**Hand-over note: folding camera quadcopter**

I spent yesterday with an importer who supplies own-label electronics to a large retail chain. The chain reopens prices every year and expects a few per cent off each time. They want a foldable camera drone with four rotors, for holiday and weekend use, at 50,000 a year. They must get it at €50 ex works, battery included and controller not. Anything we buy in should have a second source.

What they need:

- Folded, with propellers on, it goes into their existing case pocket: 240 × 140 × 80 mm.
- No more than 500 g ready to fly.
- 16 minutes' hover on a charge. Their chargers suit 7.6 V packs, and they budget 57 W for hovering.
- 2.2 N from each rotor at full throttle, to hold against wind.
- Arms open and close by hand, without tools, with less than 10 N at the rotor. They must not move in flight.
- It survives rough hands: 15 N at the end of an arm, pushing it past fully open, or pressing down on a rear motor. A hard landing puts 15 N up into one front corner.
- The camera tilts in flight from at least 25° up to straight down, with live video on the pilot's phone.
- It holds its position by itself, outdoors and low over an indoor floor.
- The battery is changed in the field without tools.
- Dry weather, up to 40 °C, including standing on the ground with the video running.
- It will be sold in the EU as class C1, with lights that show its attitude at night.

Most returns are crash damage. Their repair shop wants to change a propeller without opening the body, and an arm without soldering.

How we build it, and with whom, is up to us.

# The design

**What the flight and the hands ask**

I plan on 410 g, or 4.0 N. Four rotors at 2.2 N give 8.8 N, 2.2 times the weight. The worst handling load is 15 N on the longest arm.

**1. Propellers too big for the case, so they fold**

Hover time sets the diameter. At 165 mm the four discs cover 0.0855 m², and ideal hover power is 4.0^1.5 / √(2 × 1.225 × 0.0855) = 17.5 W. That leaves room for real losses within 57 W. A 125 mm propeller needs a third more power and would cut the hover to about 13 minutes.

Rigid 165 mm propellers, turned lengthwise on the folded craft, would make it about 283 mm long. So each blade swings on its own pivot and flies out by its own spin. Two screws in the hub's cap free the blades.

**2. Two arms on one pin**

Both arms of a side swing on one vertical pin under the shoulder, the rear arm above the front one. The rear arm folds 29.5° against the narrow tail, then the front arm folds 122° against it. With the blades laid along the arms, it folds to 214 × 122 × 69 mm.

- Rear arms folding forward from the same pins would stand out some 60 mm past the nose and fill the whole 240 mm of the pocket.
- Rear hinges at the tail would need 12.4 mm knuckles where only 6 mm lies between battery bay and skin. They would also double the pins and springs.

The front arms are 93 mm long and the rear ones 126.5, which leaves 8 mm between the discs of a side. The rear rotors stand 9 mm higher.

**3. Keeping an arm open without a latch**

Thrust does not turn an arm about its pin, but the motor's reaction does, with about 0.026 N·m at full speed. Between the two knuckles a 60 N spring presses two lobed acetal cams into notches. The notches lie 4.5° beyond each stop, so the arm is always pushed against it: 60 N × tan 37° × 3.5 mm = 0.16 N·m before friction, six times the reaction. I estimate 0.25 N·m to fold with grease, or 2.7 N at a front rotor, and 0.63 N·m dry.

A hand pushing 15 N past the open stop puts 15 × 93 / 10.2 = 137 N on the front stop and 141 N on the rear one. The front stop is a rib that runs into a screw post. The rear one is a wall in the upper shell.

The pin is held at both ends: by an M3 thread in a brass insert below, by a socket in the upper shell above. Pressing 15 N on a rear motor bends it by 1.9 N·m × 18.4 / 29.4 = 1.2 N·m, or 195 MPa in its 3.96 mm shank. Hardened bolt steel carries that easily.

**4. Arms that carry wires**

Each arm is a channel in PA6-GF30, open below and closed by a screwed PC-ABS cover. A carbon tube would need bonded ends and more handling for the same job, against the price. Crossed ribs stiffen the channel. A cup at its end holds the motor.

Lamps under all four motors flash together at night, green in front and red behind. Class C1 asks for the flashing green, and four like lamps would not tell nose from tail. Legs under the front motors hide the Wi-Fi and control antennas; two feet on the belly carry the tail.

**5. Rotors without gears**

A bought 1806 outrunner of 1,700 rpm/V turns 12,900 rpm unloaded on 7.6 V, and the propeller needs about 9,500, so it drives directly. It gives 0.0056 N·m per ampere: 0.028 at 5 A against some 0.026 needed at full speed, and 0.02 rated against 0.012 hovering. It is a common size with several makers.

**6. One camera axis**

A stabilised gimbal would add motors and a control board, and the price rules it out. The camera tilts on two trunnions in a nose notch, from 32° up to 90° down. A 2 g servo drives one; its 0.03 N·m stall torque is far above the 0.0004 N·m of an 8 g camera 5 mm off balance. The other trunnion is hollow, so the video lead twists in place and needs no loop across 122° of travel. The cradle stands on four silicone dampers.

**7. A battery that is part of the skin**

Two 2,200 mAh cells hold 16.7 Wh. The pack drops in from above onto six blades, and its lid completes the deck, which saves a separate door. Two spring latches hook under the bay's ledges. Four motors at 5 A take 20 A; three 10 A blades a pole carry it.

**8. Boards, heat and leads**

- The motor board lies under the bay, with the connector on it.
- The flight board is on dampers in the nose, with a satellite board above it under the deck. A downward optical-flow camera holds position indoors.
- The video module gives off 2 W. An aluminium spreader puts 42 cm² of surface out through the belly: 2 W / (0.0042 m² × 12 W/m²K) = 40 K. On a 40 °C day that makes 80 °C, too hot to touch, so the belly cover has a grille under the fins, with bars 2.6 mm apart. It slows the air, and the rise may be more.
- Each arm's three phase wires and lamp pair end in one keyed plug, so an arm changes without soldering. Front wires run in a free loop behind the hinge; rear wires leave close to the pin.

**Making, at 50,000 a year**

- Shells, covers, pack case: injection moulded PC-ABS, parted so that gaps in the walls shut off without slides.
- Arms, hubs, caps, blades: moulded PA6-GF30; knuckle bores reamed to 4 mm.
- Cams, cam plates, latches: moulded acetal.
- Camera body, bezel, cradle and power button: moulded ABS; the body and the cradle need slides.
- Lamp lenses: moulded PC.
- Springs: coiled. Circuit boards: placed and reflowed.
- Hinge pins: cold headed, thread rolled, hardened, ground, zinc plated.
- Spreader: sawn from an extrusion, drilled, anodised black.
- Pads, label, camera face and window: die cut.
- Bought: motors, servo, camera, video and flow modules, cells, connectors, inserts, screws.

**Assembly**

1. Fit motor, leads, lamp and cover to each arm; the red lamp boards go into the rear ones.
2. Build the camera into its cradle.
3. Fit inserts, modules, motor board, cradle and flight board in the lower shell.
4. On each side stack washer, front arm, cam, spring, cam plate, cam and rear arm; the pin draws them together.
5. Plug in the arms. Put the button and the satellite board in the upper shell, connect the board's ribbon, and close the shell with six screws from below.
6. Connect the video module through the belly opening and fit the cover.
7. Fit propellers, then the pack, whose lid is welded on over the cells.

To change an arm, the shop removes the upper shell, unplugs the arm and unscrews the pin. A front arm's antenna lead unplugs too, on the right through the belly opening.

**Check**

- Case 240 × 140 × 80 mm: met, 214 × 122 × 69 with the blades laid along the arms; nothing holds them there.
- 500 g: met on the estimate of 410 g.
- 7.6 V: met, two 3.8 V cells in series; a charger lead for the pack's six-way socket isn't in the model yet. 57 W hover: to be tested.
- 16 minutes: to be tested. 16.7 Wh / 57 W = 17.6 minutes to empty, so the reserve is thin: 16 minutes take 91% of the charge. If an aged pack stops sooner, it needs larger cells or the hover must take less.
- 2.2 N a rotor: to be tested; motor torque is only just above the need, and 0.026 N·m is beyond the 0.02 rated. How long the windings stand that in wind must be worked out; if too briefly, the motor must grow.
- Folding under 10 N: 2.7 N greased, 6.8 N dry by estimate; to be tested. Not moving in flight: to be tested; the cams resist folding six times over, but at full thrust the spring holds a rear arm flat by a small margin.
- 15 N handling and landing: to be tested; the pin's shank has margin, but its threaded neck and the mouldings are not proved; their stresses must be calculated before the moulds are cut.
- Camera 25° up to straight down: met, 32° and 90°. Live video: to be tested.
- Position hold: to be tested.
- Tool-free battery change: to be tested; the latches need only fingers, but the connector must let go to a pinch in hollows 4 mm deep.
- 40 °C on the ground: to be tested. The fins reach about 80 °C or more behind their grille. Module, fins and grille must be measured hot, and the feet may have to grow to let in more air.
- Class C1: to be tested, with how far off the lamps are seen. Remote identification, geo-awareness and the limits on speed, height and noise are not shown yet and must be designed in. Lights that show attitude: met, green at the nose and red at the tail.
- Propeller and arm repair: met; two cap screws free the blades, and an arm's leads all unplug.
- Second sources: still to be named for the camera, video and flow modules, the cells, guard board and pack connector, and the arms' plugs; motors, servo and screws are common sizes.
- €50, and the yearly cuts: not costed, which must be done before we quote. One pin and spring a side, moulded arms, a single camera axis and standard bought parts serve it.

The other weak spot is the hinge at full thrust, and it sets the spring's force. The spring holds a rear knuckle flat with 60 N × 5 mm = 0.30 N·m, which outweighs even the whole thrust, 2.2 N × 126.5 mm = 0.28 N·m. A 48 N spring would give 0.24 N·m, and thrust less the arm's weight takes about as much, so the spring's tolerance and its loss of force with age have to be reckoned in. If the knuckle tips, the 0.04 mm bore play over 9 mm lets the motor rise about half a millimetre. The price of 60 N is a stiffer fold and faster wear of the cams.

design.py (build123d, millimetres) builds the pieces and their assembly, and ends with product, the parts list, where each made piece names the folder of its shop programs. Its other words: bodies: what moves as one, the first standing still; joins: how the copies of a body hold; joints: a tree, each at 0 in the pose drawn; holds_by: the pair that keeps a setting, or hand, or load; stops: copies that meet at the end of a range; followers: pushed along until they touch; springs: their two ends; cables: drawn only; order: each copy with the way it comes from, and how far; show: about six seconds of the product at work; beside: lies by the product; yearly: how many are made in a year; spec: the ratings, loads, sizes and flows of such a product; drives: what moves each axis; tools: tool points with their payload; balances: it walks, flies, swims or balances. Part 1 of 3:

FILE: design.py
"""Folding camera quadcopter: four arms on two hinge pins, folding propellers, a tilting nose camera and a top-loading pack.

The nose points to -y. "Right" is the +x side. Shells, arms and boards are modelled at their heights above the floor.
"""

import math
from functools import cache
from typing import NamedTuple

from build123d import *


SIDES = (1, -1)
ON = (Align.CENTER, Align.CENTER, Align.MIN)
UNDER = (Align.CENTER, Align.CENTER, Align.MAX)

# Mouldings
WALL = 1.2
DRAFT = 1  # on walls
BOSS_DRAFT = 0.6  # on bosses, ribs and bores
SHUT_OFF = 3  # on the edges of a gap in a wall, where the mould's halves slide shut on each other
ROUND, TIGHT_ROUND, RIB_ROOT = 0.6, 0.4, 0.25  # in the corners between walls and round the feet of bosses; where room is short; along ribs
PILOT = 0.8  # of a thread-forming screw's diameter
BOSS = 3.6  # round the small screws
LEAD_IN = 0.3
SMALL_SCREW, SMALL_HOLE, SMALL_SEAT = 1.7, 1.9, 3.5

# Shells
BELLY = 8
SEAM = 32  # where the two shells meet
CROWN = ((30, 52.3), (0, 52.3), (-20, 51.7), (-35, 50), (-50, 46.8), (-62, 43.3), (-78, 37.4))  # y, z of the deck
DECK = (  # stations from the shoulder to the nose: seam x, y; lower edge of the bevel x, y, z; crest x, y, z
    ((36.2, 28), (35.6, 28, 46), (19.3, 28, 52.3)),
    ((36.1, 4), (35.5, 4, 46), (19.7, 4, 52.3)),
    ((35.2, -12), (34.6, -12, 45.3), (20.2, -12, 52)),
    ((34.5, -35), (33.9, -35, 42.6), (21.3, -35, 50)),
    ((34.1, -54), (33.1, -54, 38.8), (22.4, -53, 46)),
    ((33.5, -63.5), (31.3, -61.7, 37.2), (22, -61, 43.6)),
    ((28.6, -67.8), (27.3, -66.7, 36.2), (20.1, -65.1, 42.2)),
    ((21, -70.7), (20.7, -70, 35.5), (16.5, -67.7, 41.3)),
    ((11, -72.4), (11, -71.9, 35.2), (10, -69, 40.8)),
    ((0, -72.8), (0, -72.3, 35.2), (0, -69.3, 40.7)),
)
HULL = (  # the same stations on the lower shell: x, y at the chine, where its side turns in; x, y on the flat of the belly
    ((35.6, 28), (28.5, 28)), ((35.5, 4), (28.4, 4)), ((34.5, -12), (27.8, -12)), ((33.4, -35), (27, -35)), ((32, -51), (26, -48)),
    ((30.8, -59.8), (24.8, -54)), ((26.7, -63.9), (22, -57.6)), ((20.4, -66.6), (17, -60)), ((11, -68), (10, -61.3)), ((0, -68.4), (0, -61.6)),
)
CHINE = 14
SHOULDER, SHOULDER_ANGLE = (22.7, 24.5), 45  # its rear corner, and its slanted edge
PANEL = ((3, 9.6, 52.9), (-15, 10.7, 52.8), (-30, 11.3, 51.9), (-41, 10.8, 50.5), (-52, 9.6, 48.5))  # y, half width and height of the raised panel
SCALLOP = ((-2, 36.2, 45.4), (-8, 32.7, 46.3), (-31, 31.9, 44.1), (-38, 35, 42))  # y, x and z of the scoop along each edge
SCALLOP_SLOPE = 50
TAIL_HALF, TAIL_END, TAIL_BULGE, TAIL_CORNER = 22.7, 105.5, 3.5, 7
HUMP_EDGE, HUMP_TOP, HUMP_HALF, HUMP_END = 47.3, 53, 13.5, 101.3
HUMP_FOOT, HUMP_LEAN = 83, 10
LEDGE = 42
BAY_HALF, BAY_LENGTH, BAY_FLOOR, BAY_CORNER = 16.5, 80.6, 28, 2.5  # at its floor
NECK_HALF, LIP_HALF, LIP_FLOOR = 19.3, 22.2, 48.7  # the two steps between the shoulders
NECK_FRONT = 9  # ahead of here the upper step runs in to the bay's wall, and guides the pack onto its connector
DIMPLE_D, DIMPLE_DEPTH, DIMPLE_AT = 3, 0.2, (19.8, 57.5)  # in each ledge
CHEEK_AT, CHEEK_ANGLE, CHEEK_WIDTH, CHEEK_DEPTH = (28.6, -67.8), 30, 9, 0.9  # the sunk facet on each corner of the nose
SLOT_X, SLOT_Y, SLOT_WIDTH, SLOT_LENGTH = 19.1, 49.5, 2.6, 7  # for the pack's latches
LABEL_WIDTH, LABEL_LENGTH, LABEL_CORNER, LABEL_Y, LABEL_THICK = 29, 62, 0.5, 48, 0.1
NOTCH_HALF, NOTCH_BACK, NOTCH_DRAFT = 11.1, -47.5, 3
BUTTON_Y, BUTTON_D, BUTTON_DISH, BUTTON_TOP, BUTTON_SEAT, BUTTON_TRAVEL = -19, 9.4, 12.6, 52.7, 50.2, 0.25
BUTTON_FLOAT = 0.35  # between its flange and the seat, so that no tolerance holds the switch down
SHELL_SCREW, SHELL_BOSS, WELL = 2, 4, 4.2
SHELL_SCREWS = ((26.8, -33), (13, 95))  # beside those at the hinges
TABS = ((21.4, 34), (21.4, 62), (21.4, 88))  # locate the upper shell
BELLY_FOOT = (15.5, 84)
PAD_LENGTH, PAD_WIDTH, PAD_CORNER, PAD_THICK = 6, 4.2, 1.9, 1.5
HATCH_HALF, HATCH_FRONT, HATCH_BACK = 13, 14, 79  # the belly cover
GATE_RELIEF, GATE_RELIEF_DEPTH = 6, 0.4  # in the rebate's front wall, for the vestige of the cover's gate
HATCH_SCREWS = tuple((side * 7, y) for y in (HATCH_FRONT + 3.5, HATCH_BACK - 3.5) for side in SIDES)
AIR_SLOT, AIR_PITCH, INTAKE_AT, OUTLET_Y = 1.4, 3.4, (18.5, -61.5), 90  # under the nose and under the tail

# Hinges: both arms of a side swing on one flanged pin, which screws into the lower shell and keeps the whole stack together.
# Between the knuckles two cams slide in the cam plate
HINGE_X, HINGE_Y = 29, 2
PIN_BORE, PIN_PLAY = 4, 0.04  # reamed knuckles on a ground pin
PIN_FLANGE, PIN_FLANGE_THICK, PIN_HEAD, PIN_HEAD_HEIGHT, PIN_KEY = 10, 1, 5.4, 2, 2.5  # the head stands in a socket of the upper shell
PIN_THREAD, PIN_PITCH, PIN_TAIL, PIN_NECK, PIN_NECK_LENGTH = 3, 0.5, 4.2, 2.3, 0.8
SOCKET_PLAY, CRUSH_RIB, CRUSH = 0.25, 1, 0.08  # on the diameter of the pin's head
INSERT_D, INSERT_LENGTH = 4, 4
KNUCKLE_R, KNUCKLE_BORE, KNUCKLE_HUB, KNUCKLE_TOP = 6.2, 5, 8, 43.3  # the bore's radius and the hub in the front one; the top of the rear one
WASHER_D, WASHER_BORE, WASHER = 9, 4.3, 0.8
LOWER_CHEEK, UPPER_CHEEK = 15.9, 43.8
PLATE_Z, PLATE_THICK, PLATE_REACH, PLATE_ANGLE = 31.4, 2.6, 18.5, 257  # the last two from the pin to the plate's screw
PLATE_SPIGOT, PLATE_SPIGOT_LENGTH, PRONG_LENGTH = 3.9, 1.2, 6.1
CAM_R, CAM_THICK, CAM_PLAY, KEY_WIDTH, KEY_LENGTH = 3.75, 1.4, 0.15, 4.4, 3.9  # with the spring free, the keys still stand 1.2 in the plate
LOBE_HEIGHT, LOBE_FOOT, LOBE_TIP, LOBE_FROM, LOBE_TO = 0.7, 3, 0.5, 2.4, 4.8  # the widths at its outer end; the flanks rise 37 degrees
PRELOAD, CAM_LIFT = 4.5, 0.23  # each notch lies so many degrees beyond its stop, and the cam rests so far up its flank
# 60 N. With silicone grease on pin, cams and thrust faces an arm folds at 0.25 N m, dry at 0.63, and the lobes bear 19 to 31 MPa.
SPRING_D, SPRING_WIRE, SPRING_COILS, SPRING_FITTED, SPRING_FREE = 7.6, 1.05, 2, 6.3, 9
HEEL_REACH, HEEL_FLANK, HEEL_TIP = 15, 3.4, 3.6  # of the rear arm
FRONT_STOP, REAR_STOP, REAR_STOP_FOOT = 10.2, 13.5, 38.3  # from the pin to where each open arm bears on its shell
STOREY_TOP, EXIT_TOP, EXIT_ROUND = 20.8, 35.8, 1  # of the wire way round the front knuckle's hub, and of the notch in the rear arm


class Arm(NamedTuple):
    angle: float  # from +x, open
    fold: float  # its swing toward the tail
    length: float  # from the pin to the motor
    offset: float  # of its bar from the pin
    half: float  # half its width
    top: tuple  # its back: along, height
    rim: tuple  # its lower edge, on which the cover lies
    cover: float  # where its cover begins, clear of the body
    screws: tuple  # of the cover, along the bar
    braces: tuple  # its crossed ribs, along the bar

    @property
    def cup(self):
        return self.top[-1][1]

    @property
    def sole(self):
        return self.rim[-1][1]


FRONT = Arm(-41, 121.9, 93, 0, 4.1, ((-9, 31.1), (12, 31.1), (80, 44)), ((-20, 18.6), (10, 18.6), (76, 32.6), (82.5, 21.2), (120, 21.2)),
            16, (26, 62), (18.5, 33, 40.3, 47.7, 55, 69.5))
REAR = Arm(62.5, 29.5, 126.5, -1.4, 4.6, ((-9, 48.4), (18, 48.4), (113, 53)), ((-20, 34.3), (21, 34.3), (32, 38.7), (109.5, 42.5), (116, 30.2), (154, 30.2)),
           24, (37, 94), (29, 45, 55.2, 65.5, 75.8, 86, 102))
ARM_DRAFT, ARM_BEVEL, ARM_FLARE, RIM_ROUND = 0.7, 0.9, 8, 4
STEP_AT, STEP_LEAN = 17.3, 18  # the rear arm's step, which lies along the shoulder when it is folded
ROOT_WALL, ROOT_TO, ROOT_RUN_OUT = 2.2, 23, 35  # the rear arm's walls are thicker under its step
BRACE_THICK, BRACE_DEPTH, BRACE_ANGLE = 0.9, 5, 40  # the crossed ribs under an arm's back
CUP_R, CUP_BORE, CUP_DEPTH, CUP_FLOOR, CUP_LIP = 12.25, 10.9, 7.7, 1.5, 0.4
COVER_SCREW_SIDE, COVER_BOSS, CUP_SCREW = -0.6, 2.4, 7.9
CUP_VENT_AT, COVER_VENTS, VENT_WIDTH = 9.6, ((5.4, 12), (8.1, 7)), 1.4  # the propeller's wash leaves here; across and length
LEG_AT, LEG_LENGTH, LEG_WIDTH = (-1.5, -7.3), 10, 6  # from the motor's axis; its size at the top
LAMP_LIFT, LAMP_THICK, LAMP_LENGTH, LAMP_WIDTH, LAMP_Y, LAMP_LEAD = 2.4, 0.8, 18.4, 7, 0.4, -6.4
LENS_D, LENS_FLANGE = 5.4, 7.4

# Motor: 1806 outrunner, four M2 on a 12 circle, propeller seat with two M2 and a 3 mm spigot
BELL_R, BELL_FOOT, BELL_TOP, BELL_ROOF = 10.5, 3.3, 14.2, 2.4
MOTOR_BASE_R, MOTOR_BASE, MOTOR_CIRCLE, MOTOR_SHAFT = 8.5, 2.6, 12, 2
STATOR_R, STATOR_Z, STATOR_STACK, TEETH, MAGNETS = 9, 4.3, 6, 9, 12
BELL_WALL, AIR_GAP = 0.8, 0.2  # the steel wall carries the flux from magnet to magnet
MAGNET_WIDTH, MAGNET_OVERHANG, MAGNET_RIM = 3, 0.5, 0.3
BEARING_D, BEARING_WIDTH, BEARINGS_Z = 5, 2.5, (1.2, 8.4)
SPIGOT, PROP_SCREW_R = 3, 5.5

# Propellers
PIVOT_R, PIVOT_D, EYE_R, EYE_THICK, EYE_PLAY = 6, 3.6, 3.75, 3.2, 0.1
HUB_THICK, HUB_EAR, HUB_SEAT, HUB_POST, CAP_THICK = 3.3, 3.6, 1.6, 3.6, 2.7
CAP_RIM, CAP_SUNK = 1.4, 0.25  # the cap's top lies a little below its rim
BLADE_LENGTH, BLADE_TIP_R, BLADE_LAND = 76.5, 3.8, 0.7
BLADE_SWING = 105  # each way from straight out, to the hub's post
BLADE = (  # along, leading edge, trailing edge, their heights, thickness, camber
    (1.8, -2.6, 2.6, 0, 0, 2.8, 0),
    (5.5, -3.8, 3.8, 0.3, -0.2, 2.5, 0.1),
    (10, -5.9, 6.2, 1.6, -1.1, 1.9, 0.4),
    (14.5, -6.9, 9.6, 2.1, -3.1, 1.6, 0.8),
    (19, -7.3, 11.3, 2.2, -4, 1.5, 1),
    (26, -7.5, 10.7, 2.2, -3.2, 1.4, 1),
    (38, -7.4, 8.7, 2.1, -1.8, 1.3, 0.8),
    (51, -6.7, 6.5, 2.3, -0.3, 1.15, 0.6),
    (64, -5.5, 4.6, 2.6, 1, 1.05, 0.4),
    (78, -3.9, 2.7, 3, 2.2, 0.95, 0.25),
)

# Camera: z of its pieces is the optical axis, x the tilt axis
CAMERA_Y, CAMERA_UP, CAMERA_DOWN = -57.5, 32, 90
CAMERA_WIDTH, CAMERA_HEIGHT, CAMERA_BACK, CAMERA_RIM, CAMERA_FRONT, CAMERA_WALL = 20.4, 19.6, 9.5, 7.5, 10.5, 1.1
FACE_WIDTH, FACE_HEIGHT, FACE_CORNER, FACE_THICK, FACE_HOLE, WINDOW_D = 16.2, 15.4, 0.8, 0.8, 8.4, 8.2
TRUNNION_D, TRUNNION_BORE, TRUNNION_END, COLLAR_D, COLLAR_END = 6.6, 4.6, 16, 7.8, 13.1  # the lead's plug passes the bore end on
DRIVE_BOSS = 6.6  # round the servo's spline
TRUNNION_ROOT = CAMERA_WIDTH / 2 - 0.6
SENSOR_Z, SENSOR_SCREW_X, TINY_SCREW = -4, 6.3, 1.4
SERVO_X, SERVO_LENGTH, SERVO_WIDTH, SERVO_HOLES = 19.5, 16.5, 8.2, (6.1, -14.4)  # 2 g servo
SPLINE_D, SPLINE_FLATS, SPLINE_FROM, SPLINE_TO = 3.9, 3, 5.7, 8.9
CRADLE_Z, CRADLE_EAR = 18.5, 2.5
CRADLE_DAMPERS = tuple((side * 8.5, y) for y in (-41, -27) for side in SIDES)
DAMPER_D, DAMPER_WAIST, DAMPER_FLANGE = 6, 4, 1.5
EYELET_D, EYELET_FLANGE, EYELET_THICK = 2.4, 5, 0.3

# Electronics
BOARD, BOARD_CORNER = 1.2, 2
BLADES_Y, BLADES_PITCH, BLADES_TOP = 8.6, 2.5, 36.5  # the pack's connector
ESC_Z, ESC_HALF, ESC_TONGUE, ESC_FRONT, ESC_WAIST, ESC_BACK = 20, 19.5, 14, 1, 17, 83
ESC_SCREWS = tuple((side * x, y) for x, y in ((11.4, BLADES_Y), (16.3, 80)) for side in SIDES)  # the first pair takes the pack's push and pull
ARM_SOCKET_X, ARM_SOCKET_Y = 9.6, {FRONT: 35, REAR: 61.5}  # Molex Pico-Lock, side entry; the mouths face forward
ARM_WAYS, ARM_PITCH, ARM_MOUTH, ARM_HEIGHT, ARM_PLUG_PROUD = ("A", None, "B", "LAMP_PLUS", "LAMP_MINUS", "C"), 2, 4.2, 2, 1.5
LAMP_PAD_PITCH = 2.8
CLIP_X, CLIP_Y, CLIP_EYE = 15, 18.6, 3.2  # where both bundles of a side are held; the height of a clip's opening
FLOOR_CLIPS = ((18.7, 11), (-19.7, -22))  # hold the antennas' leads and the camera's
CONNECTOR_WIDTH, CONNECTOR_LENGTH, CONNECTOR_TOP = 17.6, 11, 29
CONTACT_THICK, CONTACT_LENGTH, BLADE_PIN_HOLE = 0.6, 7, 1.1
GRIP = 0.03  # by which a contact or a plug is tight in its housing
BLADE_PINS = tuple(((k - 2.5) * BLADES_PITCH, BLADES_Y + end * 2) for k in range(6) for end in SIDES)
FLIGHT_Z, FLIGHT_HALF, FLIGHT_FRONT, FLIGHT_BACK = 27, 20, -40.5, -5.5
FLIGHT_DAMPERS = tuple((side * 16, y) for y in (FLIGHT_FRONT + 4, FLIGHT_BACK - 4) for side in SIDES)
SAT_Z, SAT_THICK, SAT_HALF, SAT_FRONT, SAT_BACK = 41, 1, 13, -44.5, -13
SAT_SCREWS = tuple((side * 9.5, BUTTON_Y) for side in SIDES)
PATCH, PATCH_THICK, PATCH_Y = 18, 4, -34.5
SWITCH_W, SWITCH_HEIGHT, SWITCH_BODY = 6, 5, 3.5  # tactile switch 6 x 6 x 5
SOCKET_DEPTH, SOCKET_HEIGHT, SOCKET_MOUTH, PLUG_PROUD = 4.25, 2.9, 2.6, 2  # JST SH, side entry
SOCKETS = {  # board, ways, x, y, the way its mouth faces from +x, 1 on top and -1 underneath; no two on one board take the same plug
    "motor link": ("motor", 10, 0, 20, -90, -1),
    "flight link": ("flight", 10, 0, -20, 90, 1),
    "video": ("flight", 5, 11.4, -20, 90, 1),
    "flow": ("flight", 4, -10.9, -20, 90, 1),
    "servo": ("flight", 3, 13.5, -29, 0, 1),
    "flight satellite": ("flight", 8, 0, -31, -90, 1),
    "satellite": ("satellite", 8, 0, -17, 90, -1),
}
ANTENNA_PAD, COAX_D, COAX_HEIGHT = (-17.1, -16), 2, 1.25  # the control receiver's U.FL socket
RAW_PLUG = (8.5, 2.6, 1.2)  # of the camera's twelve micro-coaxial ways
VIDEO_Y, VIDEO_WIDTH, VIDEO_LENGTH, VIDEO_Z = 49, 35, 42, 14.5
VIDEO_SCREWS = tuple((side * 15, VIDEO_Y + end * 18) for end in SIDES for side in SIDES)
SHIELD_Y, SHIELD_WIDTH, SHIELD_LENGTH, THERMAL_PAD, THERMAL_GAP = 52, 20, 26, 1.5, 1.2
SPREADER_Y, SPREADER_WIDTH, SPREADER_LENGTH, SPREADER_THICK = 46.5, 22.2, 49, 1.4
SPREADER_Z, SPREADER_SCREWS = BELLY + WALL, ((0, 36), (0, 68))
FINS_X, FIN_THICK, FIN_HEIGHT = (3.1, 6.2, 9.3), 0.9, 5.7  # they stand out through the belly cover
GRILLE_BARS, GRILLE_BAR, GRILLE_PLAY = 15, 1, 0.3  # across the fins; the width of a bar, and its distance from their tips
FLOW_Y, FLOW_Z = -8, 14.5
FLOW_SCREWS = tuple((side * 7, FLOW_Y) for side in SIDES)

# Pack, modelled as it sits in the bay
PACK_PLAY, PACK_WALL, PACK_ROUND, PACK_BACK = 0.2, 1, 0.5, 81.8
PACK_FLOOR, PACK_SEAM = BAY_FLOOR + PACK_PLAY, LEDGE + PACK_PLAY + PACK_WALL
PACK_NOSE, PACK_TAIL = 5, 8  # the slopes of its ends, which let it tilt in the bay without wedging
RIDGE_AT, RIDGE_WIDTH, RIDGE_HEIGHT = 0.3, 0.5, 0.35  # the energy director under the lid's rim, which melts in the weld
GRIP_X, GRIP_Y, GRIP_WIDTH, GRIP_LENGTH, GRIP_DEPTH = 7, 10, 8, 11, 4  # two finger hollows over the connector
CELL_WIDTH, CELL_LENGTH, CELL_THICK, CELL_Y = 29.5, 60, 10.6, 46.8
BULKHEAD_Y, CELL_TABS, CELL_TAB_WIDTH, CELL_TAB_THICK = 15.95, (11, -5), 4, 0.2  # the upper cell lies the other way up
GUARD_Z, GUARD_LENGTH, GUARD_SCREWS = 39.2, 11.4, tuple((side * 12, 6) for side in SIDES)
HOOK_X, HOOK_THICK, HOOK_WIDTH, BARB, BARB_RAMP, LATCH_TRAVEL = 20.3, 1, 6, 0.9, 25, 1.2
LATCH_WIDTH, LATCH_HEIGHT, LATCH_BACK, LATCH_END, LATCH_PLAY = 12, 2.3, 16.4, 22.1, 0.1
LATCH_GUIDE = 0.8  # the height of the ribs beside a latch; its gate passes above them
THUMB_WIDTH, THUMB_BACK, THUMB_FACE, THUMB_TOP = 8, 18.4, 20.4, 52.6  # the button stands on the lid's bevel, above a folded rear arm
LATCH_SPRING_X, LATCH_SPRING_D, LATCH_SPRING_WIRE, LATCH_SPRING_COILS, LATCH_SPRING_FITTED, LATCH_SPRING_FREE = 16.3, 2.6, 0.35, 5, 4.2, 5.6  # 3.7 N
PACK_BESIDE = (178, -95)


# ---------------------------------------------------------------- features and geometry


def tan(degrees):
    return math.tan(math.radians(degrees))


def polar(radius, degrees):
    return radius * math.cos(math.radians(degrees)), radius * math.sin(math.radians(degrees))


def both_sides(places):
    return [(side * x, y) for x, y in places for side in SIDES]


def height(profile, along):
    """The height of a profile of straight runs."""
    (a, low), (b, high) = next((run for run in zip(profile, profile[1:]) if along <= run[1][0]), profile[-2:])
    return low + (high - low) * (min(along, b) - a) / (b - a)


def shifted(points, by):
    """A run of points, moved to its left."""
    ways = [(Vector(*b) - Vector(*a)).normalized() for a, b in zip(points, points[1:])]
    lefts = [Vector(-way.Y, way.X) for way in ways]
    moves = [(a + b) * (by / (1 + a.dot(b))) for a, b in zip([lefts[0], *lefts], [*lefts, lefts[-1]])]
    return [(x + move.X, y + move.Y) for (x, y), move in zip(points, moves)]


def corners(body, way, least=60):
    """The edges at which a body's faces turn by more than least: its outside corners if way is 1, its inside ones if -1."""
    meeting = {}
    for face in body.faces():
        for edge in face.edges():
            meeting.setdefault(edge, []).append((face.normal_at(edge @ 0.5), edge % 0.5))
    pairs = ((edge, *faces) for edge, faces in meeting.items() if len(faces) == 2)
    return ShapeList(edge for edge, (first, along), (second, _) in pairs if first.get_angle(second) > least and way * first.cross(second).dot(along) > 0)


class Post(BasePartObject):
    """A drafted boss, or the hole that a core pin leaves: d across at the height tip, wider toward the height root."""

    def __init__(self, d, root, tip, draft=BOSS_DRAFT, mode=Mode.ADD):
        way = Plane((0, 0, root), z_dir=(0, 0, tip - root))
        super().__init__(Solid.make_cone(d / 2 + abs(tip - root) * tan(draft), d / 2, abs(tip - root), way), mode=mode)


class Block(BasePartObject):
    """A drafted block or pocket with corner radius r: width x length at the height tip, wider toward the height root."""

    def __init__(self, width, length, r, root, tip, draft=DRAFT, mode=Mode.ADD):
        with BuildPart(mode=Mode.PRIVATE) as block:
            for z in (root, tip):
                grown = abs(tip - z) * tan(draft)
                with BuildSketch(Plane.XY.offset(z)):
                    if r:
                        RectangleRounded(width + 2 * grown, length + 2 * grown, r + grown)
                    else:
                        Rectangle(width + 2 * grown, length + 2 * grown)
            loft(ruled=True)
        super().__init__(block.part, mode=mode)


class Bore(BasePartObject):
    """A straight hole between two heights."""

    def __init__(self, d, low, high, mode=Mode.SUBTRACT):
        super().__init__(Solid.make_cylinder(d / 2, high - low, Plane.XY.offset(low)), mode=mode)


class Sleeve(BasePartObject):
    """A plain ring between two heights."""

    def __init__(self, outer, inner, low, high, mode=Mode.ADD):
        foot = Plane.XY.offset(low)
        super().__init__(Solid.make_cylinder(outer / 2, high - low, foot).cut(Solid.make_cylinder(inner / 2, high - low, foot)), mode=mode)


class Slab(BasePartObject):
    """A plain box between two corners."""

    def __init__(self, low, high, mode=Mode.ADD):
        super().__init__(Solid.make_box(*(b - a for a, b in zip(low, high)), Plane(low)), mode=mode)


# ---------------------------------------------------------------- shells

HINGE_SCREW = (HINGE_X + polar(PLATE_REACH, PLATE_ANGLE)[0], HINGE_Y + polar(PLATE_REACH, PLATE_ANGLE)[1])
HINGES = both_sides([(HINGE_X, HINGE_Y)])
SCREW_SEAT = PLATE_Z - PLATE_SPIGOT_LENGTH - WALL
PIN_TOP = KNUCKLE_TOP + PIN_FLANGE_THICK + PIN_HEAD_HEIGHT


def from_pin(angle, along, across=0):
    """A place near the right hinge, measured in a direction from its pin."""
    return Pos(HINGE_X, HINGE_Y) * Rot(0, 0, angle) * Pos(along, across)


def nose_outline(half, heights, inset):
    """A smooth outline round the nose through the stations of one side, closed straight across the back."""
    whole = lambda points: [*points, *((-x, y) for x, y in points[-2::-1])]
    seam = whole([station[0] for station in DECK])
    runs = [sum(math.dist(a, b) for a, b in zip(seam[:k], seam[1:])) for k in range(len(seam))]
    points = [Vector(x, y, z) for (x, y), z in zip(shifted(whole(half), -inset), [*heights, *heights[-2::-1]])]
    return Wire([Edge.make_spline(points, parameters=runs), Edge.make_line(points[-1], points[0])])


def tail_outline(half, end, z, front=-2):
    """The tail in plan: straight sides, a bowed end and round corners."""
    with BuildSketch(Plane.XY.offset(z)) as outline:
        with BuildLine():
            bow = TAIL_BULGE * (half / TAIL_HALF) ** 2
            Polyline((-half, end - bow), (-half, front), (half, front), (half, end - bow))
            ThreePointArc((half, end - bow), (0, end), (-half, end - bow))
        make_face()
        fillet(outline.vertices().group_by(Axis.Y)[-1], TAIL_CORNER - (TAIL_END - end) / 2)
    return outline.sketch.face()


def deck(inset):
    """The wide front of the upper shell: a bevel all round, a crown that falls to the nose, slanted shoulders."""
    seam, edge, crest = zip(*DECK)
    over = [Vector(*a) + (Vector(*b) - Vector(*a)) * 1.2 for a, b in zip(edge, crest)]
    level = lambda z: [z] * len(DECK)
    outlines = [
        nose_outline(seam, level(SEAM - inset), inset),
        nose_outline([p[:2] for p in edge], [p[2] - 0.65 * inset for p in edge], inset),
        nose_outline([(p.X, p.Y) for p in over], [p.Z - 0.65 * inset for p in over], inset),
        nose_outline([(p.X, p.Y) for p in over], level(60), inset),
    ]
    with BuildPart() as body:
        add(Solid.make_loft(outlines, ruled=True))
        with BuildSketch(Plane.YZ):
            with BuildLine():
                crown = Spline(*shifted(CROWN, inset))
                Polyline(crown @ 1, ((crown @ 1).X, 20), ((crown @ 0).X, 20), crown @ 0)
            make_face()
        extrude(amount=40, both=True, mode=Mode.INTERSECT)
        x, y = SHOULDER
        with BuildSketch(Plane.XY.offset(LIP_FLOOR - 20)):
            rear = [(45, y - (45 - x) * tan(SHOULDER_ANGLE)), (x, y), (-x, y), (-45, y - (45 - x) * tan(SHOULDER_ANGLE))]
            Polygon((-45, -80), (45, -80), *shifted(rear, inset - 20 * tan(DRAFT)), align=None)
        extrude(amount=30, taper=DRAFT, mode=Mode.INTERSECT)
    return body.part


def panel(inset):
    """The raised panel down the middle of the deck."""
    with BuildPart() as body:
        for y, half, z in PANEL:
            with BuildSketch(Plane.XZ.offset(-y)):
                Polygon((half - inset / 2, z - inset), (inset / 2 - half, z - inset), (inset / 2 - half - 5, z - inset - 6), (half + 5 - inset / 2, z - inset - 6), align=None)
        loft()
    return body.part


def scallops(inset):
    """The scoops along the deck's edges."""
    with BuildPart() as scoops:
        for y, x, z in SCALLOP:
            x -= inset / math.sin(math.radians(SCALLOP_SLOPE))
            with BuildSketch(Plane.XZ.offset(-y)):
                Polygon((x - 2, z + 2 * tan(SCALLOP_SLOPE)), (x + 7, z - 7 * tan(SCALLOP_SLOPE)), (x + 7, z + 2 * tan(SCALLOP_SLOPE)), align=None)
        loft(ruled=True)
        mirror(about=Plane.YZ)
    return scoops.part


def saddle(inset):
    """What the pack takes out of the tail above the ledge, up to the leaning face of the hump."""
    with BuildPart() as room:
        with BuildSketch(Plane.YZ) as side:
            run = [(-0.5, 60), (-0.1, LEDGE), (HUMP_FOOT, LEDGE), (HUMP_FOOT + (60 - LEDGE) * tan(HUMP_LEAN), 60)]
            Polygon(*shifted(run, -inset), align=None)
            fillet(side.vertices().group_by(Axis.Y)[0].sort_by(Axis.X)[-1], 2 + inset)
        extrude(amount=30, both=True)
    return room.part


def bay(inset):
    with BuildPart() as room:
        with Locations((0, BAY_LENGTH / 2)):
            Block(2 * (BAY_HALF + inset), BAY_LENGTH + 2 * inset, BAY_CORNER + inset, LEDGE - 0.4 if inset else 60, BAY_FLOOR - inset)
        fillet(room.edges().group_by(Axis.Z)[0], 1.2 + inset)
    return room.part


def notch(inset, far, draft):
    """The camera's notch, widening from the seam toward the height far."""
    with BuildPart() as room:
        with Locations((0, NOTCH_BACK - 20)):
            Block(2 * (NOTCH_HALF + inset), 2 * (20 + inset), 1.5 + inset, far, SEAM + math.copysign(2, SEAM - far), draft)
    return room.part


def cheeks(inset, far):
    """The facets on the corners of the nose, widening from the seam toward the height far."""
    with BuildPart() as facets:
        with Locations(Pos(*CHEEK_AT) * Rot(0, 0, CHEEK_ANGLE) * Pos(0, CHEEK_DEPTH - 3)):
            Block(CHEEK_WIDTH + 2 * inset, 6 + 2 * inset, 0.5 + inset, far, SEAM + math.copysign(2, SEAM - far))
        mirror(about=Plane.YZ)
    return facets.part


@cache
def upper_form(inset):
    """The upper shell as a solid, inset from its skin."""
    with BuildPart() as tail:
        lean = (HUMP_EDGE - SEAM) * tan(DRAFT)
        loft([tail_outline(TAIL_HALF - inset, TAIL_END - inset, SEAM - inset), tail_outline(TAIL_HALF - lean - inset, TAIL_END - 0.6 - inset, HUMP_EDGE - 0.55 * inset),
              tail_outline(HUMP_HALF - 0.3 * inset, HUMP_END - 0.6 * inset, HUMP_TOP - inset)], ruled=True)
        Slab((-30, -5, LEDGE - 3), (30, 10, 60), mode=Mode.SUBTRACT)
        add(saddle(inset), mode=Mode.SUBTRACT)
    with BuildPart() as form:
        add(deck(inset))
        add(panel(inset))
        add(scallops(inset), mode=Mode.SUBTRACT)
        with Locations((0, NECK_FRONT + 11)):
            Block(2 * (NECK_HALF + 2.6 * inset), 22 + 2 * inset, 0, 60, LEDGE - inset, mode=Mode.SUBTRACT)
        with Locations((0, 15)):
            Block(2 * (BAY_HALF + 0.4 + inset), 30 + 2 * inset + 0.3, 0, 60, LEDGE - inset, mode=Mode.SUBTRACT)
            Block(2 * (LIP_HALF + inset), 28 + 2 * inset, 3 + inset, 60, LIP_FLOOR - inset, mode=Mode.SUBTRACT)
        add(tail.part)
        add([notch(inset, 60, NOTCH_DRAFT), cheeks(inset, 60)], mode=Mode.SUBTRACT)
    return form.part


def upper_openings():
    """The gaps in the upper shell's skirt for the rear arms and the camera's trunnions."""
    with BuildPart() as gaps:
        with Locations(*both_sides([(TAIL_HALF + 10.7, 11.2)])):
            Block(20, 26.4, 0, SEAM - 2, UPPER_CHEEK, SHUT_OFF)
        with Locations((0, CAMERA_Y, SEAM)):
            Cylinder(COLLAR_D / 2 + 0.7, 2 * (NOTCH_HALF + 3), rotation=(0, 90, 0))
    return gaps.part


def button_seat(inset):
    """The button's dish, and the hole through it."""
    with BuildPart() as seat:
        with Locations((0, BUTTON_Y)):
            Post(BUTTON_D + 0.5 + 2 * inset, BUTTON_TOP + 0.5, BUTTON_SEAT - 1)
            Post(BUTTON_D + 0.3 + 2 * inset, BUTTON_TOP + 0.5, BUTTON_TOP - 1, draft=55)
    return seat.part


def rear_stops():
    """The walls that the heels of the open rear arms meet edge on, and the ribs that brace the pins' bosses"""
    with BuildPart() as walls:
        with Locations(from_pin(REAR.angle, -REAR_STOP, HEEL_FLANK + 8.5)):
            Block(1.4, 17, 0, 60, REAR_STOP_FOOT, BOSS_DRAFT)
        for angle, reach in ((PLATE_ANGLE, PLATE_REACH), (180, HINGE_X - BAY_HALF - 1)):
            with Locations(from_pin(angle, reach / 2)):
                Block(reach, 1.1, 0, 60, PIN_TOP - PIN_HEAD_HEIGHT + 0.4, BOSS_DRAFT)
        mirror(about=Plane.YZ)
    return walls.part


def pin_socket():
    """The room for a hinge pin's head, which three crush ribs hold without play"""
    mouth = PIN_TOP - PIN_HEAD_HEIGHT + 0.2
    with BuildPart() as socket:
        Post(PIN_HEAD + SOCKET_PLAY, mouth - 0.2, PIN_TOP + 0.2)
        with PolarLocations((PIN_HEAD + CRUSH_RIB - CRUSH) / 2, 3):
            Post(CRUSH_RIB, PIN_TOP + 0.3, mouth - 0.3, mode=Mode.SUBTRACT)
        Post(PIN_HEAD - 2 * CRUSH, mouth, mouth + LEAD_IN + 0.1, draft=45)
    return socket.part


def bay_wall():
    """The outside of the bay, rounded into the ledges"""
    with BuildPart() as wall:
        add(bay(WALL))
        Slab((-NECK_HALF, NECK_FRONT, LEDGE - WALL), (NECK_HALF, BAY_LENGTH - 4, LEDGE - 0.4))
        fillet(corners(wall.part, -1).filter_by(Axis.Y), ROUND)
    return wall.part


def barb_rooms():
    """Where the pack's latches hook under the ledges, the corners stay square"""
    with BuildPart() as rooms:
        with Locations(*both_sides([(SLOT_X, SLOT_Y)])):
            Block(6, SLOT_LENGTH + 1, 0, LEDGE - 3, LEDGE, 3)
        add(upper_form(WALL), mode=Mode.INTERSECT)
        add(bay(WALL), mode=Mode.SUBTRACT)
    return rooms.part


def make_upper_shell():
    with BuildPart() as room:
        add(upper_form(WALL))
        under_roof = lambda edges: edges.filter_by_position(Axis.Z, SEAM + 2, HUMP_TOP)
        inside = under_roof(corners(room.part, 1))
        fillet(inside.filter_by(lambda edge: not -1 < edge.center().Y < SHOULDER[1] or abs(edge.center().X) > LIP_HALF + 3).filter_by_position(Axis.Y, NOTCH_BACK + 5, TAIL_END), ROUND)
        fillet(under_roof(corners(room.part, 1)).filter_by_position(Axis.Y, -80, NOTCH_BACK + 5), TIGHT_ROUND)
        with BuildPart(mode=Mode.SUBTRACT):  # bosses
            with Locations(*HINGES):
                Post(PIN_HEAD + 2 * WALL, 60, PIN_TOP - PIN_HEAD_HEIGHT + 0.2)
            with Locations(*both_sides([HINGE_SCREW])):
                Post(SHELL_BOSS, 60, PLATE_Z + PLATE_THICK)
            with Locations(*both_sides(SHELL_SCREWS)):
                Post(SHELL_BOSS, 60, SEAM)
            with Locations(*SAT_SCREWS):
                Post(BOSS, 60, SAT_Z + SAT_THICK)
            with Locations((0, BUTTON_Y)):
                Post(BUTTON_DISH, 60, BUTTON_SEAT)
        fillet(under_roof(room.edges(Select.NEW)), ROUND)
        add(rear_stops(), mode=Mode.SUBTRACT)
        with Locations(*both_sides([(TAIL_HALF - 1, 21)])):
            Block(WALL, 9, 0, LEDGE, SEAM, BOSS_DRAFT, mode=Mode.SUBTRACT)  # carries the tail's wall on under the shoulder
    with BuildPart() as shell:
        add(upper_form(0))
        add([room.part, upper_openings()], mode=Mode.SUBTRACT)
        add(bay_wall())
        with BuildPart(mode=Mode.SUBTRACT):
            add([bay(0), button_seat(0), barb_rooms()])
            with Locations(*both_sides([(SLOT_X, SLOT_Y)])):
                Block(SLOT_WIDTH, SLOT_LENGTH, 0, LEDGE + 1, LEDGE - WALL, 0)
            with Locations((0, BLADES_Y, BAY_FLOOR)):
                Box(CONNECTOR_WIDTH + 0.6, CONNECTOR_LENGTH + 0.6, 4)
            with Locations(*HINGES):
                add(pin_socket())
            with Locations(*both_sides([DIMPLE_AT])):
                Post(DIMPLE_D, LEDGE + 1, LEDGE - DIMPLE_DEPTH, 3)
            with Locations(*both_sides([HINGE_SCREW, *SHELL_SCREWS])):
                Post(PILOT * SHELL_SCREW - 0.1, SEAM - 1, SEAM + 9)
            with Locations(*SAT_SCREWS):
                Post(PILOT * SMALL_SCREW - 0.1, SAT_Z, SAT_Z + 7)
    return shell.part


@cache
def lower_form(inset):
    """The lower shell as a solid, inset from its skin"""
    seam, (chine, keel) = [station[0] for station in DECK], zip(*HULL)
    level = lambda z: [z] * len(DECK)
    lean = (SEAM - CHINE) * tan(1.5)
    with BuildPart() as form:
        add(Solid.make_loft([nose_outline(keel, level(BELLY + inset), 0.4 * inset), nose_outline(chine, level(CHINE + 0.45 * inset), inset), nose_outline(seam, level(SEAM + inset), inset)], ruled=True))
        with BuildSketch(Plane.XY.offset(SEAM + 2)):
            rear = [(45, -4.5), (32, 9.5), (20, 17.5), (-20, 17.5), (-32, 9.5), (-45, -4.5)]
            Polygon((-45, -80), (45, -80), *shifted(rear, inset), align=None)
        extrude(amount=-28, taper=DRAFT, mode=Mode.INTERSECT)
        loft([tail_outline(TAIL_HALF - 4.2 - 0.4 * inset, TAIL_END - 4.5 - 0.4 * inset, BELLY + inset), tail_outline(TAIL_HALF - lean - inset, TAIL_END - lean - inset, CHINE - 1 + 0.45 * inset),
              tail_outline(TAIL_HALF - inset, TAIL_END - inset, SEAM + inset)], ruled=True)
        add([notch(inset, 0, DRAFT), cheeks(inset, 0)], mode=Mode.SUBTRACT)
    return form.part


def lower_openings():
    """The gaps in the lower shell's wall for the trunnions and the front arms; an open arm bears on the rib at the front end of its gap."""
    half, folded = FRONT.half + 0.1, FRONT.angle + FRONT.fold + 2
    with BuildPart() as gaps:
        with BuildSketch(Plane.XY.offset(LOWER_CHEEK)):
            with Locations((HINGE_X, HINGE_Y)):
                Polygon(*shifted([polar(20, folded), (0, 0), polar(20, FRONT.angle)], -half), polar(25, (FRONT.angle + folded) / 2), align=None)
        extrude(amount=18, taper=-SHUT_OFF)
        mirror(about=Plane.YZ)
        add(front_stops(), mode=Mode.SUBTRACT)
        with Locations((0, CAMERA_Y, SEAM)):
            Cylinder(COLLAR_D / 2 + 0.7, 2 * (NOTCH_HALF + 3), rotation=(0, 90, 0))
    return gaps.part


def wells(inset):
    """The wells in which the shell's screws sit."""
    with BuildPart() as holes:
        with Locations(*both_sides([HINGE_SCREW, *SHELL_SCREWS])):
            Post(WELL + 2 * inset, 0, SCREW_SEAT + inset)
        fillet(holes.edges().group_by(Axis.Z)[-1], (WELL - 1.9 * SHELL_SCREW) / 2 + inset)  # up to the screw's head
    return holes.part


def front_stops():
    """The ribs that lead the push of the open front arms into the posts of the hinges' screws"""
    length, top = 10, PLATE_Z - 0.4
    flank = FRONT.half + 0.02 + (top - LOWER_CHEEK) * tan(BOSS_DRAFT)
    with BuildPart() as ribs:
        with Locations(from_pin(FRONT.angle, FRONT_STOP, -flank - length / 2)):
            Block(1.4, length, 0, 0, top, BOSS_DRAFT)
        mirror(about=Plane.YZ)
    return ribs.part


def make_lower_shell():
    posts = ((ESC_SCREWS, ESC_Z), (FLIGHT_DAMPERS, FLIGHT_Z - DAMPER_FLANGE), (CRADLE_DAMPERS, CRADLE_Z - DAMPER_FLANGE), (VIDEO_SCREWS, VIDEO_Z), (FLOW_SCREWS, FLOW_Z))
    hatch = (0, (HATCH_FRONT + HATCH_BACK) / 2)
    with BuildPart() as room:
        add(lower_form(WALL))
        with BuildPart(mode=Mode.SUBTRACT):
            with Locations(*both_sides([HINGE_SCREW])):
                Post(WELL + 2, 0, PLATE_Z)
            with Locations(*both_sides(SHELL_SCREWS)):
                Post(WELL + 2, 0, SEAM)
            with Locations(*HINGES):
                Post(KNUCKLE_HUB, 0, LOWER_CHEEK)
            for places, top in (*posts, (HATCH_SCREWS, BELLY + 7)):
                with Locations(*places):
                    Post(BOSS, 0, top)
            with Locations(hatch):
                Block(2 * (HATCH_HALF + WALL), HATCH_BACK - HATCH_FRONT + 2 * WALL, 3 + WALL, 0, BELLY + 2 * WALL)
        clear_of_feet = lambda edge: math.dist((abs(edge.center().X), edge.center().Y), ESC_SCREWS[2]) > 0.7 * BOSS  # two bosses run into the hollow feet
        fillet(corners(room.part, 1, 65).filter_by_position(Axis.Z, BELLY, SEAM - 2).filter_by(clear_of_feet), ROUND)
        add(front_stops(), mode=Mode.SUBTRACT)
        fillet(corners(room.part, 1).filter_by(lambda edge: edge.bounding_box().size.Z > 18 and abs(edge.center().Y - HINGE_SCREW[1]) < WELL), TIGHT_ROUND)  # rib to post
    with BuildPart() as shell:
        add(lower_form(0))
        with Locations((0, FLOW_Y)):
            Post(9, BELLY + 0.1, BELLY - 1.2, 3)  # shields the flow camera's lens
        with Locations(*both_sides([BELLY_FOOT])):
            Block(PAD_WIDTH, PAD_LENGTH, PAD_CORNER, BELLY + 0.5, PAD_THICK, 3)
        fillet(corners(shell.part, -1).filter_by_position(Axis.Z, BELLY - 0.1, BELLY + 0.1), TIGHT_ROUND)
        add([room.part, lower_openings()], mode=Mode.SUBTRACT)
        with BuildPart():
            for side in SIDES:
                with Locations(*[(side * (x - 0.6), y) for x, y in TABS]):
                    Block(WALL, 4, 0, CHINE - 1.5, SEAM + 2, BOSS_DRAFT)
                with Locations(*[(side * x, y) for x, y in TABS]):
                    Block(1, 3, 0, CHINE + 0.5, SEAM - 0.3, BOSS_DRAFT)
        with BuildPart(mode=Mode.SUBTRACT):
            with Locations(*both_sides([BELLY_FOOT])):
                Block(PAD_WIDTH - 2.3, PAD_LENGTH - 2.3, 0.8, BELLY + 3, PAD_THICK + WALL, 3)
            with Locations(hatch):
                Block(2 * HATCH_HALF, HATCH_BACK - HATCH_FRONT, 3, BELLY - 1, BELLY + WALL)
                Block(2 * HATCH_HALF - 3, HATCH_BACK - HATCH_FRONT - 14, 2, BELLY + 4, BELLY, 0)
            with Locations((0, HATCH_FRONT + 1)):
                Block(GATE_RELIEF, 2 * (1 + GATE_RELIEF_DEPTH), GATE_RELIEF_DEPTH, BELLY - 1, BELLY + WALL)
            with Locations(*both_sides([INTAKE_AT])), GridLocations(AIR_PITCH, 0, 3, 1):
                Block(AIR_SLOT, 4.5, 0.6, CHINE + 2, BELLY - 1, 0)  # the cooling air comes in here
            with Locations((0, OUTLET_Y)), GridLocations(AIR_PITCH, 0, 5, 1):
                Block(AIR_SLOT, 10, 0.6, BELLY + 2, BELLY - 1, 0)
            with Locations((0, FLOW_Y)):
                Bore(6.6, BELLY - 2, BELLY + 2, mode=Mode.ADD)
            add(wells(0))
            with Locations(*both_sides([HINGE_SCREW, *SHELL_SCREWS])):
                Bore(SHELL_SCREW + 0.3, SCREW_SEAT - 1, SEAM + 1, mode=Mode.ADD)
            with Locations(*both_sides([HINGE_SCREW])):
                Post(PLATE_SPIGOT + 0.1, PLATE_Z, PLATE_Z - PLATE_SPIGOT_LENGTH)
            with Locations(*HINGES):
                Bore(INSERT_D, LOWER_CHEEK - INSERT_LENGTH, LOWER_CHEEK, mode=Mode.ADD)
                Bore(PIN_THREAD + 0.2, LOWER_CHEEK - PIN_TAIL - 0.6, LOWER_CHEEK, mode=Mode.ADD)
            for places, top in posts:
                with Locations(*places):
                    Post(PILOT * SMALL_SCREW - 0.1, top, max(top - 7, BELLY + 0.9))
            with Locations(*HATCH_SCREWS):
                Bore(PILOT * SMALL_SCREW, BELLY, BELLY + 8, mode=Mode.ADD)
    return shell.part


def make_belly_cover():
    """It carries the heat spreader, whose fins stand out through its two windows behind a grille that keeps fingers off; no lead is fast to it"""
    inside, window = BELLY + WALL, FINS_X[-1] - FINS_X[0] + FIN_THICK + 0.5
    grille = SPREADER_Z - FIN_HEIGHT - GRILLE_PLAY
    with BuildPart() as cover:
        with Locations((0, (HATCH_FRONT + HATCH_BACK) / 2)):
            Block(2 * HATCH_HALF - 0.4, HATCH_BACK - HATCH_FRONT - 0.4, 2.8, inside, BELLY)
        with Locations(*both_sides([(HATCH_HALF - 1.5, SPREADER_Y)])):
            Block(1.1, SPREADER_LENGTH, 0.5, BELLY + 0.1, BELLY - 1.2, 3)
        with Locations((0, SPREADER_Y)), GridLocations(0, (SPREADER_LENGTH + 2) / (GRILLE_BARS - 1), 1, GRILLE_BARS):
            Block(2 * (HATCH_HALF - 1.5), GRILLE_BAR, 0, BELLY + 0.1, grille - WALL, BOSS_DRAFT)  # the windows' cores hollow these out for the fins
        with Locations(*both_sides([(FINS_X[1], SPREADER_Y)])):
            Block(window, SPREADER_LENGTH + 0.5, 0.3, inside + 1, grille, BOSS_DRAFT, mode=Mode.SUBTRACT)
        with Locations(*SPREADER_SCREWS):
            Post(BOSS, BELLY + 0.1, grille)
            Post(PILOT * SMALL_SCREW - 0.1, inside, inside - 5.2, mode=Mode.SUBTRACT)
        with Locations(*HATCH_SCREWS):
            Bore(SMALL_HOLE, BELLY - 1, inside + 1)
    return cover.part


def make_power_button():
    switch_top, flange = SAT_Z + SAT_THICK + SWITCH_HEIGHT, BUTTON_SEAT - BUTTON_FLOAT
    with BuildPart() as button:
        Post(BUTTON_D, flange, BUTTON_TOP)
        fillet(button.edges().group_by(Axis.Z)[-1], 0.4)
        Post(BUTTON_D + 2.2, flange - 1, flange)
        Post(BUTTON_D - 2.4, flange - 1, BUTTON_TOP - WALL, mode=Mode.SUBTRACT)
        Post(2.2, BUTTON_TOP - 0.5, switch_top)
    return button.part


def make_bay_label():
    with BuildPart() as label:
        with BuildSketch():
            RectangleRounded(LABEL_WIDTH, LABEL_LENGTH, LABEL_CORNER)
        extrude(amount=LABEL_THICK)
    return label.part


def make_foot_pad():
    with BuildPart() as pad:
        with BuildSketch():
            RectangleRounded(PAD_LENGTH, PAD_WIDTH, PAD_CORNER)
        extrude(amount=PAD_THICK)
    return pad.part


# ---------------------------------------------------------------- arms: the pin is their z axis, the bar runs along x


def arm_plan(arm, inset):
    """The bar and the cup with the flares between them, drafted upward."""
    with BuildPart() as plan:
        with BuildSketch(Plane.XY.offset(arm.rim[0][1] - 8)) as outline:
            grown = 8 * tan(ARM_DRAFT) - inset
            with Locations((0, arm.offset)):
                Rectangle(arm.length, 2 * (arm.half + grown), align=(Align.MIN, Align.CENTER))
            with Locations((arm.length, arm.offset)):
                Circle(CUP_R + grown)
            fillet(outline.vertices().filter_by_position(Axis.X, arm.length / 2, arm.length - 5), ARM_FLARE + inset)
        extrude(amount=36, taper=ARM_DRAFT)
    return plan.part


def arm_roof(arm, inset):
    """The arm's back, with a bevel along each edge that runs out in the flare; the channel inside has none."""
    flat = arm.half - ARM_BEVEL - 0.25
    rows = [(arm.top[0][0], flat), (arm.top[1][0], flat), (arm.length - 18, flat), (arm.top[2][0], flat + 2.5), (arm.length - 9, 15), (arm.length + 15, 15)]
    with BuildPart() as roof:
        for along, half in rows:
            z, half = height(arm.top, along) - inset, half + inset
            with BuildSketch(Plane.YZ.offset(along)):
                with Locations((arm.offset, z)):
                    Polygon((half, 0), (-half, 0), (-half - 36, -36), (half + 36, -36), align=None)
        loft(ruled=True)
    return roof.part


def under_arm(arm, drop=0):
    """All that lies below the arm's rim, or further down by drop."""
    with BuildPart() as below:
        with BuildSketch(Plane.XZ):
            with BuildLine():
                run = shifted(arm.rim, -drop)
                FilletPolyline(*run, radius=RIM_ROUND)
                Polyline(run[-1], (run[-1][0], -10), (run[0][0], -10), run[0])
            make_face()
        extrude(amount=30, both=True)
    return below.part

def arm_step(inset):
    """What the shoulder takes from the root of the rear arm."""
    with BuildPart() as step:
        with BuildSketch(Plane.XZ.rotated((0, 0, -SHOULDER_ANGLE))):
            foot, z = STEP_AT * math.cos(math.radians(SHOULDER_ANGLE)), KNUCKLE_TOP
            Polygon(*shifted([(-15, z), (foot, z), (foot + 10 * tan(STEP_LEAN), z + 10)], -inset), (-15, z + 10), align=None)
        extrude(amount=30, both=True)
    return step.part


def heel(inset):
    """The hollow lever behind the rear knuckle, which stops the open arm"""
    foot = REAR.rim[0][1] - 1
    with BuildPart() as lever:
        with BuildSketch(Plane.XY.offset(foot)):
            Polygon(*shifted([(-1, HEEL_FLANK), (-HEEL_REACH, HEEL_FLANK), (-HEEL_REACH, HEEL_FLANK - HEEL_TIP), (-1, -5)], inset), align=None)
        extrude(amount=KNUCKLE_TOP - inset - foot, taper=BOSS_DRAFT)
    return lever.part


def lobe(start=LOBE_FROM, end=LOBE_TO):
    """One lobe of a cam, on z = 0 and along x, with flanks that point at the pin; a longer one cuts a notch."""
    with BuildPart() as ridge:
        for along in (start, end):
            foot, tip = (width / 2 * along / LOBE_TO for width in (LOBE_FOOT, LOBE_TIP))
            with BuildSketch(Plane.YZ.offset(along)):
                Polygon((-foot, 0), (foot, 0), (tip, LOBE_HEIGHT), (-tip, LOBE_HEIGHT), align=None)
        loft(ruled=True)
    return ridge.part


def cam_face(arm):
    upper = REAR.rim[0][1] - CAM_LIFT
    return upper if arm is REAR else upper - SPRING_FITTED - 2 * CAM_THICK


def notched_face(arm):
    """The underside of the rear knuckle, or the floor of the bore in the front one."""
    return cam_face(arm) + (CAM_LIFT if arm is REAR else -CAM_LIFT)


def notches(arm):
    """One pair for the open arm and one for the folded"""
    with BuildPart() as cuts:
        with Locations(*[Pos(0, 0, notched_face(arm)) * Rot(0, 0, PLATE_ANGLE - arm.angle - swing) for swing in (-PRELOAD, arm.fold + PRELOAD)]), PolarLocations(0, 2):
            add(lobe(PIN_BORE / 2 - 0.2, LOBE_TO + 0.1), rotation=(180 * (arm is FRONT), 0, 0))
    return cuts.part


def cam_bore(inset=0):
    """The front knuckle's room for the lower cam, the spring and the cam plate's prongs."""
    with BuildPart() as bore:
        Post(2 * (KNUCKLE_BORE + inset), PLATE_Z + 0.5, notched_face(FRONT) - 3 * inset)
    return bore.part


def motor_pocket(arm, inset=0):
    with BuildPart() as pocket:
        with Locations((arm.length, arm.offset)):
            Post(2 * (CUP_BORE + inset), arm.cup + 1, arm.cup - CUP_DEPTH - inset)
        fillet(pocket.edges().group_by(Axis.Z)[0], CUP_FLOOR / 2 + inset)
    return pocket.part


def wire_window(arm):
    """From the channel into the motor's pocket."""
    with BuildPart() as window:
        with Locations((arm.length - 11.6, arm.offset)):
            Block(5.6, 4.8, 0, arm.cup - CUP_DEPTH - 2, arm.cup - CUP_DEPTH + 3, 3)
    return window.part


def wire_exit(arm):
    """Where the wires leave the arm for the body: round the front knuckle's hub, and under the rear arm's wall beside its knuckle"""
    foot = arm.rim[0][1] - 1
    with BuildPart() as gap:
        if arm is FRONT:
            with BuildSketch(Plane.XY.offset(foot)):
                Polygon((-8, -8), (0, -8), (0, -2), (10, -2), (10, 8), (-8, 8), align=None)
            extrude(amount=STOREY_TOP - foot, taper=3)
        else:
            with BuildSketch(Plane.XY.offset(foot)):
                Polygon((KNUCKLE_R + 0.8, -0.5), (16, -0.5), (16, 1), (11, 6), (2.5, 6), (KNUCKLE_R + 0.8, 2.2), align=None)
            extrude(amount=EXIT_TOP - foot, taper=3)
        fillet(gap.edges().group_by(Axis.Z)[-1], EXIT_ROUND / 2)
    return gap.part


def cover_screws(arm):
    """Each screw of an arm's cover: along, across, and the height at which the arm's boss ends."""
    along_bar = [(along, arm.offset + COVER_SCREW_SIDE, round(height(arm.rim, along) + COVER_BOSS, 1)) for along in arm.screws]
    return [*along_bar, (arm.length + CUP_SCREW, arm.offset + LAMP_Y, arm.sole + LAMP_LIFT + LAMP_THICK)]


def braces(arm):
    """Crossed ribs under the arm's back keep its open channel from twisting; the wires run beneath them"""
    length = 2 * (arm.half - 0.7) / math.sin(math.radians(BRACE_ANGLE))
    with BuildPart() as ribs:
        for along in arm.braces:
            with Locations(*[Pos(along, arm.offset) * Rot(0, 0, side * BRACE_ANGLE) for side in SIDES]):
                Block(length, BRACE_THICK, 0, arm.cup, height(arm.top, along) - BRACE_DEPTH - 1, BOSS_DRAFT)
        with BuildSketch(Plane.XZ):
            Polygon(*((along, z - BRACE_DEPTH) for along, z in arm.top[::-1]), (arm.top[0][0], 0), (arm.top[-1][0], 0), align=None)
        extrude(amount=10, both=True, mode=Mode.SUBTRACT)
    return ribs.part


def arm_form(arm, inset):
    """The bar and the cup as one solid, inset from their skin."""
    with BuildPart() as form:
        add(arm_plan(arm, inset))
        add(arm_roof(arm, inset), mode=Mode.INTERSECT)
        if arm is REAR:
            add(arm_step(inset), mode=Mode.SUBTRACT)
    return form.part


@cache
def arm_shell(arm):
    """An arm of the right side: a channel that is open below, between its knuckle and its motor cup."""
    foot = arm.rim[0][1]
    head = arm.top[0][1] if arm is FRONT else KNUCKLE_TOP
    with BuildPart() as room:
        add(arm_form(arm, WALL))
        if arm is REAR:
            with BuildSketch(Plane.XY.offset(foot - 1)), Locations((0, arm.offset)):
                wall = [(-2, arm.half - ROOT_WALL), (ROOT_TO, arm.half - ROOT_WALL), (ROOT_RUN_OUT, arm.half - WALL), (ROOT_RUN_OUT, arm.half), (-2, arm.half)]
                Polygon(*wall, align=None)
                Polygon(*((x, -y) for x, y in wall[::-1]), align=None)
            extrude(amount=18, taper=-BOSS_DRAFT, mode=Mode.SUBTRACT)
            add(heel(WALL))
        Post(2 * KNUCKLE_R - 0.6, 60, foot - 9, mode=Mode.SUBTRACT)
        with Locations((arm.length, arm.offset)):
            Post(2 * CUP_R - 0.4, 60, arm.cup - CUP_DEPTH - CUP_FLOOR, mode=Mode.SUBTRACT)
        for along, across, z in cover_screws(arm):
            with Locations((along, across)):
                Post(BOSS, 60, z, mode=Mode.SUBTRACT)
            with Locations((along, across - 2) if along < arm.length else (along + 2.4, across)):
                Block(2.4, 2.4, 0, 60, z + 0.2, BOSS_DRAFT, mode=Mode.SUBTRACT)  # ties the boss to the wall
        add(braces(arm), mode=Mode.SUBTRACT)
        if arm is FRONT:
            with Locations((FRONT_STOP, 0)):
                Block(2, 12, 0, head, STOREY_TOP + 1.6, BOSS_DRAFT, mode=Mode.SUBTRACT)  # backs the wall where it meets its stop
        rib_tips = lambda x: height(arm.top, x) - 3 if arm.braces[0] - 6 < x < arm.braces[-1] + 5 else height(arm.rim, x) + 3.6
        fillet(corners(room.part, 1).filter_by(lambda edge: edge.bounding_box().max.Z > rib_tips(edge.center().X)), TIGHT_ROUND)
    with BuildPart() as shell:
        add(arm_form(arm, 0))
        Post(2 * KNUCKLE_R - 0.25, foot - 1, head)
        if arm is REAR:
            add(heel(0))
        add(room.part, mode=Mode.SUBTRACT)
        add(under_arm(arm), mode=Mode.SUBTRACT)
        add([motor_pocket(arm), wire_window(arm), wire_exit(arm)], mode=Mode.SUBTRACT)
        if arm is FRONT:
            add(cam_bore(), mode=Mode.SUBTRACT)
            Post(KNUCKLE_HUB, STOREY_TOP + 0.5, LOWER_CHEEK + WASHER)  # stands on the thrust washer
        add(notches(arm), mode=Mode.SUBTRACT)
        Bore(PIN_BORE, LOWER_CHEEK, head)
        mouth = notched_face(arm) if arm is FRONT else head
        Post(PIN_BORE - 0.1, mouth, mouth - LEAD_IN, draft=45, mode=Mode.SUBTRACT)
        floor = arm.cup - CUP_DEPTH
        with Locations((arm.length, arm.offset)):
            Post(2 * CUP_BORE, arm.cup + 0.1, arm.cup - CUP_LIP, draft=45, mode=Mode.SUBTRACT)
            Bore(5, floor - 2, floor + 1)
            with PolarLocations(MOTOR_CIRCLE / 2, 4, 45):
                Bore(2.2, floor - 2, floor + 1)
            with Locations((0, CUP_VENT_AT), (0, -CUP_VENT_AT)):
                Block(5, VENT_WIDTH, 0.6, floor - 2, floor + 1, 0, mode=Mode.SUBTRACT)
        for along, across, z in cover_screws(arm):
            with Locations((along, across)):
                Post(PILOT * SMALL_SCREW - 0.1, z, z + 5.4, mode=Mode.SUBTRACT)
    return shell.part


def leg(inset):
    """The hollow leg under a front motor; it hides an antenna."""
    with BuildPart() as body:
        for z, length, width in ((FRONT.sole - 0.6 + inset, LEG_LENGTH, LEG_WIDTH), (PAD_THICK + inset, PAD_LENGTH, PAD_WIDTH)):
            with BuildSketch(Plane.XY.offset(z)):
                with Locations((FRONT.length + LEG_AT[0], LEG_AT[1])):
                    RectangleRounded(length - 2 * inset, width - 2 * inset, width / 2 - 0.2 - inset)
        loft(ruled=True)
    return body.part


def cover_wells(arm, inset):
    """The counterbores of a cover's screws."""
    with BuildPart() as holes:
        for along, across, z in cover_screws(arm):
            seat = z - WALL - (LAMP_THICK if along > arm.length else 0)
            with Locations((along, across)):
                Post(SMALL_SEAT + 2 * inset, seat - 5, seat + inset)
    return holes.part
